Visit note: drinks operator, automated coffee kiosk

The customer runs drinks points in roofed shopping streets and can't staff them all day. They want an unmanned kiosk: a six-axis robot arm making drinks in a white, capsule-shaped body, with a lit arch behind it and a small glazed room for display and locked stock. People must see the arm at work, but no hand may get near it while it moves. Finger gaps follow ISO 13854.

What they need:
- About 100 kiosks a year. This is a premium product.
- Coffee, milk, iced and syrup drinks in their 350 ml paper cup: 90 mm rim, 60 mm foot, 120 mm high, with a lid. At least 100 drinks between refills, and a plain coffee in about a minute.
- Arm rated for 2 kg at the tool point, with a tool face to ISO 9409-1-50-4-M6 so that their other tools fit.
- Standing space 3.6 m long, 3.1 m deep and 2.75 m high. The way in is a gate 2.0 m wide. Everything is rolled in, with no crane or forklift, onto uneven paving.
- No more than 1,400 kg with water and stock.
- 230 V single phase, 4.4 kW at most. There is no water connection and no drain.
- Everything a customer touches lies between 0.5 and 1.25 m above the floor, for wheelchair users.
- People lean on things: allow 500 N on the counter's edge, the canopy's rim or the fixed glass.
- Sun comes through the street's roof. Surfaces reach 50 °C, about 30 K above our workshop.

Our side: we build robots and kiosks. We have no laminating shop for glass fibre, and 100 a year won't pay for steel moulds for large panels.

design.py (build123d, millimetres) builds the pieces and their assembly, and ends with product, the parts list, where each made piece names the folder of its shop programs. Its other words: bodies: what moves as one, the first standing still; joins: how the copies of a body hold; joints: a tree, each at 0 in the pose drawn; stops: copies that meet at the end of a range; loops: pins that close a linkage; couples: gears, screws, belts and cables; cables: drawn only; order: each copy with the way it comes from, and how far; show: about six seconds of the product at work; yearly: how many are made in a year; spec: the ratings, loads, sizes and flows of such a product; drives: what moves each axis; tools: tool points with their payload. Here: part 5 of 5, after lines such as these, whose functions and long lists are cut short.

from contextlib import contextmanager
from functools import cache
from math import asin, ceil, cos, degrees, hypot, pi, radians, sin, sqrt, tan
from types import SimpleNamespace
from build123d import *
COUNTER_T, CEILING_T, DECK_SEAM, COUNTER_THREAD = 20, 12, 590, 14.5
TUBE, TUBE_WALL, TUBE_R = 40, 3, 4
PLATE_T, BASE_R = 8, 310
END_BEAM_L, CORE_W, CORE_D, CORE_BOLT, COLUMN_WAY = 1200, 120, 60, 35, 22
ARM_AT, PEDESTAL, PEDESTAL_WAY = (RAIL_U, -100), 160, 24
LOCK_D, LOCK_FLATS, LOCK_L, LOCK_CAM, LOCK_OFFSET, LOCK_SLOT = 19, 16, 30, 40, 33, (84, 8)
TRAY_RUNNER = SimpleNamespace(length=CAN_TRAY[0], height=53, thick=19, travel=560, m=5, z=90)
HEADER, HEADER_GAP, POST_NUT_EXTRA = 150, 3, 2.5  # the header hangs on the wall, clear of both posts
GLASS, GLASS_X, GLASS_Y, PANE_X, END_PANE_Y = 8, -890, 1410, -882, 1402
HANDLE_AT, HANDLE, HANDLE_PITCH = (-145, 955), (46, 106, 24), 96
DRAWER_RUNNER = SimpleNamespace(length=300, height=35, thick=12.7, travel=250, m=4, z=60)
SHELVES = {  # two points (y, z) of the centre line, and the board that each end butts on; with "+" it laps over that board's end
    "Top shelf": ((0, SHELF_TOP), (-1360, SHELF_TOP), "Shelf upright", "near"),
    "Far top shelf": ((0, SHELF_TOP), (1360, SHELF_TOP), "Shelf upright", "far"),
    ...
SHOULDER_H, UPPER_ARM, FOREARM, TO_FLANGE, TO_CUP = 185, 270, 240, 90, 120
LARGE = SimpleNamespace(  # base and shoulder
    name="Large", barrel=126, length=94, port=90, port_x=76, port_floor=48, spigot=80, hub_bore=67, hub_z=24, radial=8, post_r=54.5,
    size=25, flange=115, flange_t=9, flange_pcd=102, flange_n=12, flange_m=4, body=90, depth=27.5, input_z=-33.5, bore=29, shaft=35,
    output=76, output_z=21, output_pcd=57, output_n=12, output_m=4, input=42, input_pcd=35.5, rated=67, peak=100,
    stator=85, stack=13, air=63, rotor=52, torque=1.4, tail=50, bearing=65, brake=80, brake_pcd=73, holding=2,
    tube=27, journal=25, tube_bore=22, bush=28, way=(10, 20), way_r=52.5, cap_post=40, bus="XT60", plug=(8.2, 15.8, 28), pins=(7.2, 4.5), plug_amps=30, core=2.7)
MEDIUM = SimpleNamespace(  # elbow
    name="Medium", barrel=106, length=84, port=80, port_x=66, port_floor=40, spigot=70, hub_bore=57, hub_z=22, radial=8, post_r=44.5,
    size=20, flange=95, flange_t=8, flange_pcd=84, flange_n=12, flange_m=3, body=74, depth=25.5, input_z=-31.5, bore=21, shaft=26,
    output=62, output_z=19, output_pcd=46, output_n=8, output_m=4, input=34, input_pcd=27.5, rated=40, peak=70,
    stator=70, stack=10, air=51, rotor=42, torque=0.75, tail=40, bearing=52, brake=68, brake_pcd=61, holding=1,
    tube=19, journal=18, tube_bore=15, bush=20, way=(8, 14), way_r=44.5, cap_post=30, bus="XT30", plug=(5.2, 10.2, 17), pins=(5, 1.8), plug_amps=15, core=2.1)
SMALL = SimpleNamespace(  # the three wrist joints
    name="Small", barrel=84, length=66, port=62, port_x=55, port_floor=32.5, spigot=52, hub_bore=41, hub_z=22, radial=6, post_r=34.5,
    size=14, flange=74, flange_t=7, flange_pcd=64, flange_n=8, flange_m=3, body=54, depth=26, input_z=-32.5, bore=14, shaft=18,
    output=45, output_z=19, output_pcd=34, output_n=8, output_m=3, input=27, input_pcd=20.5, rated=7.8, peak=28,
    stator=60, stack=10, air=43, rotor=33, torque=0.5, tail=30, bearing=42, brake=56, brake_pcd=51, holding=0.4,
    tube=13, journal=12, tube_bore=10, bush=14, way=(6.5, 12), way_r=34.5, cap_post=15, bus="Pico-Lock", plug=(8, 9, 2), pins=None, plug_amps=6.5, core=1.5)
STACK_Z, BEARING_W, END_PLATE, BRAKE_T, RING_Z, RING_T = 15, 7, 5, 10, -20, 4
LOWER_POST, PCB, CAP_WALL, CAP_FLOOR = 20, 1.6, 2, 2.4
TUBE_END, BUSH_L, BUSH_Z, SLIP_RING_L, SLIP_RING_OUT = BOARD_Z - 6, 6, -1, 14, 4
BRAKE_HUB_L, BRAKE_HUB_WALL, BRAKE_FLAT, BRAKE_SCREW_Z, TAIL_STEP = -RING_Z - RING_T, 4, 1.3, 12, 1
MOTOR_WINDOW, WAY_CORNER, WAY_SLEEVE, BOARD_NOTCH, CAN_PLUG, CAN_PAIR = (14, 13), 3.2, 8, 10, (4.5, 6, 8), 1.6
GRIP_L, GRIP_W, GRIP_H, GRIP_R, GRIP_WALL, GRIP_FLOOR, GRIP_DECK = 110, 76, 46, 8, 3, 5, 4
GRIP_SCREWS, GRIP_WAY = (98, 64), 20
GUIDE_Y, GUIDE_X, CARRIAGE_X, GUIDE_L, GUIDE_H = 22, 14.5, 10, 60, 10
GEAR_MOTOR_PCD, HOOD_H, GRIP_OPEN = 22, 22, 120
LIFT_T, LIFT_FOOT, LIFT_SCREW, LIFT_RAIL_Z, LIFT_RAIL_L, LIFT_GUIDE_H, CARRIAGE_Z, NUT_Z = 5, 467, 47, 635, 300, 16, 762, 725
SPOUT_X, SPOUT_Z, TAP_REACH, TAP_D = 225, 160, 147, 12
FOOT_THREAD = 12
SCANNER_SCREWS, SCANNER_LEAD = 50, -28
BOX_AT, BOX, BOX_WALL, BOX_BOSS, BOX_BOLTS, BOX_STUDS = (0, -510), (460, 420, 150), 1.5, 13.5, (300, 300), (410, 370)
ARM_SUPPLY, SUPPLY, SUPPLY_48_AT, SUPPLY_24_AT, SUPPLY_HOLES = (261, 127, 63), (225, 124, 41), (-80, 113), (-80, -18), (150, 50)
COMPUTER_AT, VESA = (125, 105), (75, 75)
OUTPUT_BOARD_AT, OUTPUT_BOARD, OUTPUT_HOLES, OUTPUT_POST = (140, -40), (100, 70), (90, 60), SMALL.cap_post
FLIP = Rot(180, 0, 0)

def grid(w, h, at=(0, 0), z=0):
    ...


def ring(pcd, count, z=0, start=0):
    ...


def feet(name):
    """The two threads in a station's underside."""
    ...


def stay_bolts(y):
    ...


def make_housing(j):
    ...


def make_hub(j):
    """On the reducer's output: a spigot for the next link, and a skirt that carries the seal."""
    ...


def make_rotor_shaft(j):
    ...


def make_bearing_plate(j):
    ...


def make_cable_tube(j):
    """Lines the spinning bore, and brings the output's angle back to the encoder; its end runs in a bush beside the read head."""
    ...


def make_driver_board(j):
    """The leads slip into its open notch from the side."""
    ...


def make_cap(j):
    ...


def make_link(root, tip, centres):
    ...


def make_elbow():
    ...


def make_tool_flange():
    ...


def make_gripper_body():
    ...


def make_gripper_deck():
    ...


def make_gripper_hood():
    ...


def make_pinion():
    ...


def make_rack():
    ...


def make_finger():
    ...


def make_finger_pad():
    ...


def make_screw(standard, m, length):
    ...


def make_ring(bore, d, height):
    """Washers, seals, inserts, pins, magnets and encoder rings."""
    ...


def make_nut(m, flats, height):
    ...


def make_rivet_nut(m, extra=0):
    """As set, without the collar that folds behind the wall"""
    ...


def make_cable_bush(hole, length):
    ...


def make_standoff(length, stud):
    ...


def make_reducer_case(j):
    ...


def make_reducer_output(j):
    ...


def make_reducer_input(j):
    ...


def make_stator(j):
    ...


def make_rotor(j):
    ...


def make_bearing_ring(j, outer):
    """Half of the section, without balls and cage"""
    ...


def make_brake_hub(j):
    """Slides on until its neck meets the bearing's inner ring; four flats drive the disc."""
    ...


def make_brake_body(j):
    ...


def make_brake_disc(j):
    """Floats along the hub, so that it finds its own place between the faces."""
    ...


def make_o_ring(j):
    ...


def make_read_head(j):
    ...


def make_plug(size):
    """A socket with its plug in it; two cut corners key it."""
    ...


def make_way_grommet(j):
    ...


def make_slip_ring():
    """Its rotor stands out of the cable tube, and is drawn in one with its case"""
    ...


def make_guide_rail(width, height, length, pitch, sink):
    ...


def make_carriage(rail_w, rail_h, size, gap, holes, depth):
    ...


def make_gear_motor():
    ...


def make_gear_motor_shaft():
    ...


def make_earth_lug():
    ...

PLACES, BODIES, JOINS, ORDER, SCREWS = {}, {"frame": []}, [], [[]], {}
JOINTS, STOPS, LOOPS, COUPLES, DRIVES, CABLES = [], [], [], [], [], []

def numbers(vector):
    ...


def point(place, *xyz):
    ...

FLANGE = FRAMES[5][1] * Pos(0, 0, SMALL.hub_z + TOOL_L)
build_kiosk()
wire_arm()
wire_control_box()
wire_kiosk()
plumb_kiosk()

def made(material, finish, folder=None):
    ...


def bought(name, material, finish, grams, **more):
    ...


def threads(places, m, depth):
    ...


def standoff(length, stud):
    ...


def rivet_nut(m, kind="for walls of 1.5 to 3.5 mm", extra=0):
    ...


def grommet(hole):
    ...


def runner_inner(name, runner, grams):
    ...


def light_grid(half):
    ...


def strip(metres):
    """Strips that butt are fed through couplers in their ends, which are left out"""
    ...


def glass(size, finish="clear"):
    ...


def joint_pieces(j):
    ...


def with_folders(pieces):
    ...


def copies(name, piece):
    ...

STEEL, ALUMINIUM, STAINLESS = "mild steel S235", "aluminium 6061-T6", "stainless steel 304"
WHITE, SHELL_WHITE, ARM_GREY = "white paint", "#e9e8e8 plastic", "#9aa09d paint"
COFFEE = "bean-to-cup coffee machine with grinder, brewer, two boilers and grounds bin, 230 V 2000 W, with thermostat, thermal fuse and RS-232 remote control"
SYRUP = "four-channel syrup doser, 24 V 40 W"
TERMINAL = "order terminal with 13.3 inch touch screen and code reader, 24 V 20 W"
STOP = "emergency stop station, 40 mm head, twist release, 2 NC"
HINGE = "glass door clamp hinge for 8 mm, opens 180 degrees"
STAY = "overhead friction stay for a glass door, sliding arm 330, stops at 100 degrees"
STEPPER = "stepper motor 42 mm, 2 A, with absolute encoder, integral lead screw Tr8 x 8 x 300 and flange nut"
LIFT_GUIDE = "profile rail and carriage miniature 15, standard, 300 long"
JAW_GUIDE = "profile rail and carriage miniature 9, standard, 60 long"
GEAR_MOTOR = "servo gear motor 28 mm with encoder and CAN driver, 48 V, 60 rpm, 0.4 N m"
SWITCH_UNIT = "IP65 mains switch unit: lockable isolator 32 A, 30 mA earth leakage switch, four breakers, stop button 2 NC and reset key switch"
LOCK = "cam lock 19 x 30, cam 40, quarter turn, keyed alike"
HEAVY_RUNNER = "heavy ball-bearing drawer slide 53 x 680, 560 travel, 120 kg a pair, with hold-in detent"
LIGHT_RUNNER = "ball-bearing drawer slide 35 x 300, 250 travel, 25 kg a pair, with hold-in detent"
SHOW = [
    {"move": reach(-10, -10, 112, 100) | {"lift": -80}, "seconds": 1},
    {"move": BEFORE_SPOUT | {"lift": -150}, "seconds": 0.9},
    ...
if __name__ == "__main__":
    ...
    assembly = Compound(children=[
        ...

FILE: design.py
        *copies("Medium bearing plate", make_bearing_plate(MEDIUM)),  # Medium bearing plate
        *copies("Medium O ring", make_o_ring(MEDIUM)),  # Medium O ring
        *copies("Medium brake", make_brake_body(MEDIUM)),  # Medium brake
        *copies("Medium brake disc", make_brake_disc(MEDIUM)),  # Medium brake disc
        *copies("Medium brake hub", make_brake_hub(MEDIUM)),  # Medium brake hub
        *copies("Medium motor encoder ring", make_ring(MEDIUM.tail - TAIL_STEP, MEDIUM.tail + 4, RING_T)),  # Medium motor encoder ring
        *copies("Medium output encoder ring", make_ring(MEDIUM.journal, MEDIUM.input - 3, RING_T)),  # Medium output encoder ring
        *copies("Medium driver board", make_driver_board(MEDIUM)),  # Medium driver board
        *copies("Medium read head", make_read_head(MEDIUM)),  # Medium read head
        *copies("Medium bus plug", make_plug(MEDIUM.plug)),  # Medium bus plug
        *copies("Medium tube bush", make_ring(MEDIUM.journal, MEDIUM.bush, BUSH_L)),  # Medium tube bush
        *copies("Medium grommet", make_way_grommet(MEDIUM)),  # Medium grommet
        *copies("Medium cap", make_cap(MEDIUM)),  # Medium cap
        *copies("Small housing", make_housing(SMALL)),  # Small housing
        *copies("Small stator", make_stator(SMALL)),  # Small stator
        *copies("Small reducer", make_reducer_case(SMALL)),  # Small reducer
        *copies("Small reducer output", make_reducer_output(SMALL)),  # Small reducer output
        *copies("Small wave generator", make_reducer_input(SMALL)),  # Small wave generator
        *copies("Small rotor shaft", make_rotor_shaft(SMALL)),  # Small rotor shaft
        *copies("Small rotor", make_rotor(SMALL)),  # Small rotor
        *copies("Small hub", make_hub(SMALL)),  # Small hub
        *copies("Small lip seal", make_ring(SMALL.flange - 0.4, SMALL.barrel - 5, 4)),  # Small lip seal
        *copies("Small cable tube", make_cable_tube(SMALL)),  # Small cable tube
        *copies("Small bearing outer", make_bearing_ring(SMALL, True)),  # Small bearing outer
        *copies("Small bearing inner", make_bearing_ring(SMALL, False)),  # Small bearing inner
        *copies("Small bearing plate", make_bearing_plate(SMALL)),  # Small bearing plate
        *copies("Small O ring", make_o_ring(SMALL)),  # Small O ring
        *copies("Small brake", make_brake_body(SMALL)),  # Small brake
        *copies("Small brake disc", make_brake_disc(SMALL)),  # Small brake disc
        *copies("Small brake hub", make_brake_hub(SMALL)),  # Small brake hub
        *copies("Small motor encoder ring", make_ring(SMALL.tail - TAIL_STEP, SMALL.tail + 4, RING_T)),  # Small motor encoder ring
        *copies("Small output encoder ring", make_ring(SMALL.journal, SMALL.input - 3, RING_T)),  # Small output encoder ring
        *copies("Small driver board", make_driver_board(SMALL)),  # Small driver board
        *copies("Small read head", make_read_head(SMALL)),  # Small read head
        *copies("Small bus plug", make_plug(SMALL.plug)),  # Small bus plug
        *copies("Small tube bush", make_ring(SMALL.journal, SMALL.bush, BUSH_L)),  # Small tube bush
        *copies("Small grommet", make_way_grommet(SMALL)),  # Small grommet
        *copies("Small cap", make_cap(SMALL)),  # Small cap
        *copies("CAN plug", make_plug(CAN_PLUG)),  # CAN plug
        *copies("Slip ring", make_slip_ring()),  # Slip ring
        *copies("Long standoff", make_standoff(LOWER_POST, 10)),  # Long standoff
        *copies("Short standoff", make_standoff(OUTPUT_POST, 6)),  # Short standoff
        *copies("Medium cap standoff", make_standoff(MEDIUM.cap_post, 6)),  # Medium cap standoff
        *copies("Large cap standoff", make_standoff(LARGE.cap_post, 6)),  # Large cap standoff
        *copies("Upper arm tube", make_link(LARGE, MEDIUM, UPPER_ARM)),  # Upper arm tube
        *copies("Elbow", make_elbow()),  # Elbow
        *copies("Forearm tube", make_link(SMALL, SMALL, FOREARM)),  # Forearm tube
        *copies("Tool flange", make_tool_flange()),  # Tool flange
        *copies("Gripper body", make_gripper_body()),  # Gripper body
        *copies("Gripper deck", make_gripper_deck()),  # Gripper deck
        *copies("Gripper hood", make_gripper_hood()),  # Gripper hood
        *copies("Gripper motor", make_gear_motor()),  # Gripper motor
        *copies("Gripper motor shaft", make_gear_motor_shaft()),  # Gripper motor shaft
        *copies("Pinion", make_pinion()),  # Pinion
        *copies("Rack", make_rack()),  # Rack
        *copies("Jaw rail", make_guide_rail(9, 6.5, GUIDE_L, 20, 3.5)),  # Jaw rail
        *copies("Jaw carriage", make_carriage(9, 6.5, (28.9, 20, GUIDE_H), 2, (10, 15), 3)),  # Jaw carriage
        *copies("Finger", make_finger()),  # Finger
        *copies("Finger pad", make_finger_pad()),  # Finger pad
        *copies("Rivet nut M6", make_rivet_nut(6)),  # Rivet nut M6
        *copies("Rivet nut M4", make_rivet_nut(4)),  # Rivet nut M4
        *copies("Post rivet nut", make_rivet_nut(6, POST_NUT_EXTRA)),  # Post rivet nut
        *copies("Nut M3", make_nut(3, 5.5, 2.4)),  # Nut M3
        *copies("Lock nut M4", make_nut(4, 7, 5)),  # Lock nut M4
        *copies("Nut M6", make_nut(6, 10, 5.2)),  # Nut M6
        *copies("Thin nut M12", make_nut(12, 18, 6)),  # Thin nut M12
        *copies("Dowel pin", make_ring(0, 6, 16)),  # Dowel pin
        *copies("Earth lug", make_earth_lug()),  # Earth lug
        *copies("Earth lock washer", make_ring(6.4, 11, 0.7)),  # Earth lock washer
        *copies("Pedestal grommet", make_cable_bush(PEDESTAL_WAY, COUNTER_T)),  # Pedestal grommet
        *copies("Column grommet", make_cable_bush(COLUMN_WAY, TUBE + PLATE_T)),  # Column grommet
        *copies("Gripper grommet", make_cable_bush(GRIP_WAY, GRIP_FLOOR + 3)),  # Gripper grommet
        *copies("Button screw M3x8", make_screw("ISO7380", 3, 8)),  # Button screw M3x8
        *copies("Button screw M4x10", make_screw("ISO7380", 4, 10)),  # Button screw M4x10
        *copies("Button screw M4x14", make_screw("ISO7380", 4, 14)),  # Button screw M4x14
        *copies("Button screw M4x20", make_screw("ISO7380", 4, 20)),  # Button screw M4x20
        *copies("Button screw M4x35", make_screw("ISO7380", 4, 35)),  # Button screw M4x35
        *copies("Button screw M4x6", make_screw("ISO7380", 4, 6)),  # Button screw M4x6
        *copies("Button screw M4x8", make_screw("ISO7380", 4, 8)),  # Button screw M4x8
        *copies("Button screw M5x10", make_screw("ISO7380", 5, 10)),  # Button screw M5x10
        *copies("Button screw M5x16", make_screw("ISO7380", 5, 16)),  # Button screw M5x16
        *copies("Button screw M5x20", make_screw("ISO7380", 5, 20)),  # Button screw M5x20
        *copies("Button screw M5x30", make_screw("ISO7380", 5, 30)),  # Button screw M5x30
        *copies("Button screw M5x8", make_screw("ISO7380", 5, 8)),  # Button screw M5x8
        *copies("Button screw M6x20", make_screw("ISO7380", 6, 20)),  # Button screw M6x20
        *copies("Button screw M6x25", make_screw("ISO7380", 6, 25)),  # Button screw M6x25
        *copies("Button screw M6x30", make_screw("ISO7380", 6, 30)),  # Button screw M6x30
        *copies("Button screw M6x35", make_screw("ISO7380", 6, 35)),  # Button screw M6x35
        *copies("Cap screw M3x10", make_screw("ISO4762", 3, 10)),  # Cap screw M3x10
        *copies("Cap screw M3x12", make_screw("ISO4762", 3, 12)),  # Cap screw M3x12
        *copies("Cap screw M3x16", make_screw("ISO4762", 3, 16)),  # Cap screw M3x16
        *copies("Cap screw M3x6", make_screw("ISO4762", 3, 6)),  # Cap screw M3x6
        *copies("Cap screw M3x8", make_screw("ISO4762", 3, 8)),  # Cap screw M3x8
        *copies("Cap screw M4x12", make_screw("ISO4762", 4, 12)),  # Cap screw M4x12
        *copies("Cap screw M4x14", make_screw("ISO4762", 4, 14)),  # Cap screw M4x14
        *copies("Cap screw M4x16", make_screw("ISO4762", 4, 16)),  # Cap screw M4x16
        *copies("Cap screw M6x10", make_screw("ISO4762", 6, 10)),  # Cap screw M6x10
        *copies("Cap screw M6x12", make_screw("ISO4762", 6, 12)),  # Cap screw M6x12
        *copies("Cap screw M6x14", make_screw("ISO4762", 6, 14)),  # Cap screw M6x14
        *copies("Cap screw M6x16", make_screw("ISO4762", 6, 16)),  # Cap screw M6x16
        *copies("Cap screw M6x20", make_screw("ISO4762", 6, 20)),  # Cap screw M6x20
        *copies("Cap screw M6x8", make_screw("ISO4762", 6, 8)),  # Cap screw M6x8
        *copies("Cap screw M8x12", make_screw("ISO4762", 8, 12)),  # Cap screw M8x12
        *copies("Cap screw M8x14", make_screw("ISO4762", 8, 14)),  # Cap screw M8x14
        *copies("Cap screw M8x16", make_screw("ISO4762", 8, 16)),  # Cap screw M8x16
        *copies("Cap screw M8x25", make_screw("ISO4762", 8, 25)),  # Cap screw M8x25
        *copies("Countersunk screw M4x10", make_screw("ISO10642", 4, 10)),  # Countersunk screw M4x10
        *copies("Set screw M3x4", make_screw("ISO4026", 3, 4)),  # Set screw M3x4
        *copies("Tapping screw 2.9x13", make_screw("TAPPING", 2.9, 13)),  # Tapping screw 2.9x13
        *copies("Tapping screw 4.2x16", make_screw("TAPPING", 4.2, 16)),  # Tapping screw 4.2x16
        *copies("Tapping screw 4.2x25", make_screw("TAPPING", 4.2, 25)),  # Tapping screw 4.2x25
        *copies("Tapping screw 4.2x32", make_screw("TAPPING", 4.2, 32)),  # Tapping screw 4.2x32
        *copies("Tapping screw 4.8x60", make_screw("TAPPING", 4.8, 60)),  # Tapping screw 4.8x60
        *copies("Wood screw 4x16", make_screw("WOOD", 4, 16)),  # Wood screw 4x16
        *copies("Wood screw 4x60", make_screw("WOOD", 4, 60)),  # Wood screw 4x60
    ])

product = {
    "name": "Capsule robot coffee kiosk",
    "yearly": 100,
    "pieces": with_folders({
        "End shell": made("ASA", SHELL_WHITE),
        "Crown": made("ASA", SHELL_WHITE),
        "Canopy side": made("ASA", SHELL_WHITE),
        "Bowl side": made("ASA", SHELL_WHITE),
        "Service panel": made("ASA", SHELL_WHITE),
        "Front panel": made("ASA", SHELL_WHITE),
        "Lock barrel": bought(LOCK, "zinc", "chrome", 30, threads=[{"male": True, "d": LOCK_D, "pitch": 1, "from": [0, 0, 0], "to": [0, 0, -LOCK_L]}]),
        "Lock barrel nut": bought("nut for a cam lock, M19 x 1", "steel", "zinc steel", 3, threads=[{"male": False, "d": LOCK_D, "pitch": 1, "from": [0, 0, 0], "to": [0, 0, 3]}]),
        "Lock plug": bought(LOCK, "zinc", "chrome", 35),
        "Lock gasket": bought("flat nylon washer 19.4 x 25 x 1", "PA6", "white plastic", 0.2),
        "Inner light": strip(2.9),
        "Outer light": strip(2.7),
        "Side light": strip(1.6),
        "Column cover": made("acrylic", "black plastic"),
        "Column light": bought("LED edge strip in a PVC jacket, cyan, 24 V 2 W, 0.5 m", "PVC", "#3aa5b8 plastic", 10),
        "Near counter": made("acrylic", "white plastic"),
        "Middle counter": made("acrylic", "white plastic"),
        "Far counter": made("acrylic", "white plastic"),
        "Ceiling end": made("plywood", WHITE),
        "Near ceiling end": made("plywood", WHITE),
        "Ceiling middle": made("plywood", WHITE),
        "Canopy rib": made("plywood", "plywood"),
        "Bowl rib": made("plywood", "plywood"),
        "Panel rib": made("plywood", "plywood"),
        "Hatch ring": made(STAINLESS, "stainless steel"),
        "Base plate": made(STEEL, "grey paint"),
        "Post": made(STEEL, "grey paint"),
        "Long rail": made(STEEL, "grey paint"),
        "Cross beam": made(STEEL, "grey paint"),
        "Lift beam": made(STEEL, "grey paint"),
        "Counter beam": made(STEEL, "grey paint"),
        "End beam": made(STEEL, "grey paint"),
        "Canopy beam": made(STEEL, "grey paint"),
        "Canopy end beam": made(STEEL, "grey paint"),
        "Column core": made(STEEL, "grey paint"),
        "Column cap": made(STEEL, "grey paint"),
        "Pedestal": made(STEEL, "grey paint"),
        "Tie": made(STEEL, "grey paint"),
        "Tie lug": made(STEEL, WHITE),
        "Castor pad": made(STEEL, WHITE),
        "Jack pad": made(STEEL, WHITE),
        "Lock keeper": made(STEEL, WHITE),
        "Castor": bought("levelling castor, plate 90, holes 70 x 70, 500 kg", "aluminium", "#dcdce0 paint", 1100),
        "Near post": made("PVC", SHELL_WHITE),
        "Far post": made("PVC", SHELL_WHITE),
        "Arch header": made(ALUMINIUM, WHITE),
        "Near edge light": strip(2.6),
        "Far edge light": strip(2.6),
        "Near ear light": strip(0.9),
        "Far ear light": strip(0.9),
        "Header light": strip(2),
        "Large oval": made("resin", "black plastic"),
        "Small oval": made("resin", "black plastic"),
        "Loudspeaker": bought("weatherproof loudspeaker 40 x 5, 8 ohm, 2 W", "steel", "black plastic", 18),
        "End frame": made(STEEL, WHITE),
        "Room rail": made(STEEL, WHITE),
        "Glazing rail": made(STEEL, WHITE),
        "Wall rail": made(STEEL, WHITE),
        "Floor bearer": made(STEEL, WHITE),
        "Corner post": made(STEEL, "#44444c paint"),
        "Floor panel": made("plywood", "#4c5058 paint"),
        "Roof panel": made("aluminium 5052-H32", WHITE),
        "Near wall": made("plywood", WHITE),
        "Middle wall": made("plywood", WHITE),
        "Far wall": made("plywood", WHITE),
        "Cabinet upright": made("plywood", WHITE),
        "Cabinet top": made("plywood", WHITE),
        "Tall front": made("plywood", WHITE),
        "Half front": made("plywood", WHITE),
        "Drawer box": bought("aluminium drawer box 300 x 120, sold cut to width", "aluminium", WHITE, 1700),
        "Drawer runner": bought(LIGHT_RUNNER, "steel", "zinc steel", 120),
        "Drawer runner inner": runner_inner(LIGHT_RUNNER, DRAWER_RUNNER, 130),
        "Wood dowel": bought("fluted wood dowel 6 x 30", "beech", "beech", 0.6),
        "Shelf side": made("plywood", WHITE),
        **{name: made("plywood", WHITE) for name in SHELVES},
        "Far top shelf": made("plywood", WHITE, "top_shelf"),
        "Long channel": made("PVC", "white plastic"),
        "End channel": made("PVC", "white plastic"),
        "Long stop": made(STEEL, WHITE),
        "End stop": made(STEEL, WHITE),
        "Long bead": made(ALUMINIUM, WHITE),
        "End bead": made(ALUMINIUM, WHITE),
        "Clear pane": glass("930 x 1713"),
        "Dark pane": glass("930 x 1713", "#364552 paint"),
        "End pane": glass("825 x 1713", "#98a1ab paint"),
        "Door": glass("825 x 1710"),
        "Hinge leaf": bought(HINGE, "stainless steel", "dark grey paint", 80),
        "Hinge clamp": bought(HINGE, "stainless steel", "dark grey paint", 90),
        "Stay track": bought(STAY, "aluminium", WHITE, 400),
        "Stay arm": bought(STAY, "stainless steel", "stainless steel", 210),
        "Stay bracket": bought(STAY, "stainless steel", "stainless steel", 220, threads=threads(stay_bolts(GLASS / 2 - GLASS_Y), 6, 10)),
        "Handle": bought("oval glass door pull with gasket, 96 mm centres, M6", "zinc", "chrome", 450, threads=threads([Pos(0, s * HANDLE_PITCH / 2, 0) * FLIP for s in (-1, 1)], 6, 13)),
        "Sealing washer": {"bought": "NYLON M3"},
        "Nylon washer": {"bought": "NYLON M6"},
        "Door catch": bought("magnetic door catch 58 x 16, 80 N", "ABS", "white plastic", 29),
        "Door strike": bought("bond-on strike plate 50 x 12 for a glass door", "steel", "zinc steel", 5),
        "Vase": bought("ceramic vase", "ceramic", "#94434b paint", 1500, prop=True),
        "Flask": bought("vacuum flask 3 L", "stainless steel", "stainless steel", 1600, prop=True),
        "Grinder": bought("hand-fed bean mill, on display", "aluminium", "#30383c paint", 4500, prop=True),
        "Water boiler": bought("insulated drinks urn 5 L, on display", "stainless steel", "#444a4c paint", 3500, prop=True),
        "Coffee machine": bought(COFFEE, "steel", "black paint", 36000, threads=threads(feet("Coffee machine"), 5, FOOT_THREAD)),
        "Coffee fascia": bought(COFFEE, "steel", "#a4a4a4 paint", 4500),
        "Coffee head": bought(COFFEE, "steel", "#484848 paint", 7000),
        "Syrup doser": bought(SYRUP, "stainless steel", "#888888 paint", 16000, threads=threads(feet("Syrup doser"), 5, FOOT_THREAD)),
        "Syrup head": bought(SYRUP, "ABS", "#303434 plastic", 4000),
        "Syrup tap": bought("gooseneck syrup tap for four lines, shank M12", "stainless steel", "chrome", 180, threads=[{"male": True, "d": TAP_D, "pitch": 1.75, "from": [0, 0, 0], "to": [0, 0, -COUNTER_T - 12]}]),
        "Ice maker": bought("ice maker and dispenser, 90 kg a day, 230 V 650 W, with RS-232 remote control", "stainless steel", "stainless steel", 45000, threads=threads(feet("Ice maker"), 5, FOOT_THREAD)),
        "Cup dropper": bought("twin cup dropper for 2 x 60 cups of 90 mm, 24 V 10 W", "ABS", "white plastic", 4100, threads=threads(feet("Cup dropper"), 5, FOOT_THREAD)),
        "Lid dropper": bought("twin lid dropper and press for 2 x 60 lids, 24 V 15 W", "ABS", "white plastic", 5300, threads=threads(feet("Lid dropper"), 5, FOOT_THREAD)),
        "Cup magazine": bought("lift-off magazine for the cup dropper, 60 cups", "PC", "white plastic", 700),
        "Lid magazine": bought("lift-off magazine for the lid dropper, 60 lids", "PC", "white plastic", 350),
        "Drip tray": bought("drop-in drip tray 300 x 260 with grate and drain", "stainless steel", "#9a9696 paint", 1900),
        "Order terminal": bought(TERMINAL, "ABS", "white plastic", 2600, threads=threads(feet("Order terminal"), 5, FOOT_THREAD)),
        "Touch screen": bought(TERMINAL, "glass", "black plastic", 400),
        "Stop station": bought(STOP, "PC", "yellow plastic", 170, threads=threads(feet("Stop station"), 5, FOOT_THREAD)),
        "Stop button": bought(STOP, "PA6", "red plastic", 14),
        "Camera": bought("dome network camera, 24 V 4 W", "PC", "white plastic", 180),
        "Safety scanner": bought("safety laser scanner, type 3, 275 degrees, 30 mm resolution, IP65, 24 V 4 W", "aluminium", "yellow paint", 670, threads=threads(ring(SCANNER_SCREWS, 2, start=90), 5, 10)),
        "Cup": bought("paper cup 350 ml, rim 90", "card", "white plastic", 12, prop=True),
        "Fridge": bought("milk fridge 40 L with 12 L sensed container, 230 V 90 W", "steel", "black paint", 30000),
        "Water bottle": bought("water can 20 L, full; its cap has a suction lance, a check valve and an empty switch", "HDPE", "#7fb4dc plastic", 21000),
        "Water pump": bought("diaphragm water pump with pressure switch, 24 V 40 W", "PP", "black plastic", 1300),
        "Waste can": bought("waste water can 20 L; its vented cap has three barbs and a float switch", "HDPE", "white plastic", 1000),
        "Can tray": made(STAINLESS, "stainless steel"),
        "Tray end": made(STAINLESS, "stainless steel"),
        "Tray bracket": made(STEEL, "grey paint"),
        "Tray runner": bought(HEAVY_RUNNER, "steel", "zinc steel", 1000),
        "Tray runner inner": runner_inner(HEAVY_RUNNER, TRAY_RUNNER, 1100),
        "Leak probe": bought("water leak probe, two electrodes", "ABS", "black plastic", 15),
        "Control box": bought("steel control enclosure 460 x 420 x 150", "steel", "light grey paint", 5500, threads=threads(grid(*BOX_STUDS, z=BOX_BOSS), 6, 11) + threads(grid(BOX[0] - 14, BOX[1] - 14, z=BOX[2]), 4, 11)),
        "Control lid": bought("screw-on lid 460 x 420 with gasket and earth stud", "steel", "light grey paint", 2300),
        "Box spacer": bought("aluminium round spacer M6 x 20, plain, outside 12", "aluminium", "aluminium", 4.4),
        "Cable entry": bought("split cable entry frame with strain relief, 36 leads, IP54", "PA6", "black plastic", 220),
        "Air filter": bought("louvred filter for an 80 mm fan, IP54", "ABS", "light grey plastic", 35),
        "Gear plate": made("galvanised steel DX51D", "zinc steel"),
        "Arm supply": bought("enclosed power supply 48 V 1500 W, 32 A, 261 x 127 x 63", "aluminium", "aluminium", 2500, threads=threads([p * FLIP for p in grid(*SUPPLY_HOLES)], 4, 5)),
        "Control supply": bought("enclosed power supply 24 V 600 W, 25 A, 225 x 124 x 41", "aluminium", "aluminium", 950, threads=threads([p * FLIP for p in grid(*SUPPLY_HOLES)], 4, 5)),
        "Computer": bought("fanless industrial PC with CAN, 4G, audio amplifier, four serial ports, eight digital inputs and three fused power-over-data ports, 24 V 40 W", "aluminium", "black paint", 1200, threads=threads([p * FLIP for p in grid(*VESA)], 4, 5)),
        "DIN rail": bought("top-hat rail 35 x 7.5, 330 long", "steel", "zinc steel", 90),
        "Breaker block": bought(SWITCH_UNIT, "PC", "light grey plastic", 2600),
        "Window stop button": bought(SWITCH_UNIT, "PA6", "red plastic", 14),
        "DC breakers": bought("clip-on DC circuit breakers: 20 A and 4 A at 48 V; 16 A, 10 A and 4 A at 24 V", "PA6", "light grey plastic", 600),
        "Brake chopper": bought("clip-on shunt regulator for braking servo drives, 48 V", "aluminium", "aluminium", 200),
        "Safety relay": bought("clip-on configurable safety relay, eight two-channel inputs, contactor monitoring and manual reset, 24 V 3 W", "PA6", "yellow plastic", 250),
        "Contactor": bought("clip-on two-pole DC contactor 25 A with mirror contact, coil 24 V 4 W", "PA6", "dark grey plastic", 300),
        "Inrush limiter": bought("clip-on DC inrush current limiter, 48 V 25 A", "PA6", "light grey plastic", 150),
        "Stepper driver": bought("clip-on stepper driver with CAN, 48 V 2 A", "PA6", "black plastic", 150),
        "Output board": made("FR4", "green"),
        "Fan": bought("fan 80 x 25, 24 V 2 W", "PBT", "black plastic", 80),
        "Mains inlet": bought("locking mains inlet 250 V 32 A, IP67", "PA6", "blue plastic", 50),
        "Lift plate": made(STAINLESS, "stainless steel"),
        "Lift carrier": made(STAINLESS, "stainless steel"),
        "Lift blade": made(STAINLESS, "stainless steel"),
        "Well floor": made(STAINLESS, "stainless steel"),
        "Near well side": made(STAINLESS, "stainless steel"),
        "Far well side": made(STAINLESS, "stainless steel"),
        "Light grid": light_grid("receiver"),
        "Light grid sender": light_grid("sender"),
        "Lift platform": made("acetal (POM)", "grey plastic"),
        "Lift rail": bought(LIFT_GUIDE, "bearing steel", "ground steel", 318),
        "Lift carriage": bought(LIFT_GUIDE, "bearing steel", "ground steel", 59, threads=threads(grid(20, 25, z=LIFT_GUIDE_H), 3, 4)),
        "Lift motor": bought(STEPPER, "laminated steel", "black paint", 364, threads=threads(grid(31, 31), 3, 4.5)),
        "Lead screw": bought(STEPPER, STAINLESS, "rolled steel", 99),
        "Lead nut": bought(STEPPER, "brass", "brass", 14),
        "Arm base": made(ALUMINIUM, ARM_GREY),
        **joint_pieces(LARGE),
        **joint_pieces(MEDIUM),
        **joint_pieces(SMALL),
        "CAN plug": bought("keyed two-pole signal plug and board socket, JST PH", "PA6", "white plastic", 0.3),
        "Slip ring": bought("capsule slip ring 10 x 14, four circuits, 48 V 1 A", "aluminium", "black paint", 4),
        "Long standoff": standoff(LOWER_POST, 10),
        "Short standoff": standoff(OUTPUT_POST, 6),
        "Medium cap standoff": standoff(MEDIUM.cap_post, 6),
        "Large cap standoff": standoff(LARGE.cap_post, 6),
        "Upper arm tube": made(ALUMINIUM, ARM_GREY),
        "Elbow": made("aluminium A356", ARM_GREY),
        "Forearm tube": made(ALUMINIUM, ARM_GREY),
        "Tool flange": made(ALUMINIUM, "aluminium"),
        "Gripper body": made(ALUMINIUM, "dark grey paint"),
        "Gripper deck": made(ALUMINIUM, "aluminium"),
        "Gripper hood": made("resin", "dark grey plastic"),
        "Gripper motor": bought(GEAR_MOTOR, "steel", "steel", 110, threads=threads(ring(GEAR_MOTOR_PCD, 2), 3, 5)),
        "Gripper motor shaft": bought(GEAR_MOTOR, "steel", "steel", 8),
        "Pinion": made("brass C360", "brass"),
        "Rack": made("aluminium 7075-T6", "aluminium"),
        "Jaw rail": bought(JAW_GUIDE, "bearing steel", "ground steel", 23),
        "Jaw carriage": bought(JAW_GUIDE, "bearing steel", "ground steel", 16, threads=threads(grid(10, 15, z=GUIDE_H), 3, 3)),
        "Finger": made(ALUMINIUM, "aluminium"),
        "Finger pad": made("rubber EPDM", "black rubber"),
        "Rivet nut M6": rivet_nut(6),
        "Rivet nut M4": rivet_nut(4),
        "Post rivet nut": rivet_nut(6, "slotted, for plastics of 4 to 7 mm", POST_NUT_EXTRA),
        "Nut M3": {"bought": "ISO4032 M3"},
        "Lock nut M4": {"bought": "ISO10511 M4"},
        "Nut M6": {"bought": "ISO4032 M6"},
        "Thin nut M12": {"bought": "ISO4035 M12"},
        "Dowel pin": {"bought": "ISO2338 6x16"},
        "Earth lug": bought("crimp ring terminal M6 for 4 to 6 mm2", "copper", "nickel", 2),
        "Earth lock washer": bought("serrated lock washer DIN 6798 A 6.4", "spring steel", "zinc steel", 0.3),
        "Pedestal grommet": grommet(PEDESTAL_WAY),
        "Column grommet": grommet(COLUMN_WAY),
        "Gripper grommet": grommet(GRIP_WAY),
        **SCREWS,
    }),
    "bodies": BODIES,
    "joins": JOINS,
    "joints": JOINTS,
    "couples": COUPLES,
    "stops": STOPS,

    "loops": LOOPS,
    "drives": DRIVES,
    "tools": [{"on": "Gripper body-1", "at": numbers(point(FLANGE, 0, 0, TO_CUP)), "payload_kg": 2}],
    # 230 V, 19 A at most: 32 A inlet to the switch unit (isolator, earth leakage switch, four breakers); three-core leads to coffee machine (9 A), ice maker (3 A),
    #   fridge and both supplies (7 A); the green leads earth chassis, gear plate and lid.
    # 48 V, 32 A: arm supply through a 20 A breaker, the inrush limiter and both contactors to brake chopper, stepper driver (4 A breaker; lift motor, 2 A) and the
    #   orange and black cores, which run from board to board beside the violet CAN pair, and through the slip ring to the gripper's servo. All six joints at rated
    #   torque and full speed take 16.3 A: 2.5 mm2 and XT60 to the shoulder; behind 15 A, 1.5 mm2 and XT30 to the elbow (6.5 A); behind 6.3 A, 0.5 mm2 and Pico-Lock
    #   to the wrists (2.6 A). Each board drives its stator (three red leads, 10 A at most) and brake (two blue leads, 0.1 A), and reads both rings through its read head.
    # 24 V, 25 A: control supply through 16 A to the output board (10.3 A), which switches pump, fan and lights (white leads), each on a 5 A fuse; through 10 A to the
    #   computer (4.5 A), which feeds terminal, syrup doser and camera; through 4 A to safety relay, scanners, light grid and, by the contactors' second poles, the droppers.
    # Grey leads: the computer commands coffee machine, ice maker, droppers, doser, terminal, camera and loudspeakers, and reads the three empty switches, the waste can's
    #   float switch and the leak probe; with the waste full, the water out or a leak, it stops pump, ice maker and sales.
    # Yellow leads: both stop buttons, the reset key, the three scanners and both halves of the light grid go to the safety relay on two channels, with their 24 V.
    #   It drops both contactors and reads their mirror contacts: arm, lift and droppers lose power, the brakes close, and the computer halts the dispensers.
    #   After a stop button only the key resets it. Within 300 of a scanner's curtain the arm moves at 250 mm/s at most.
    "cables": CABLES,
    "order": ORDER[0],
    "show": SHOW,
    "spec": {"grams": 1100000, "volts": 230, "watts": 4400},
}
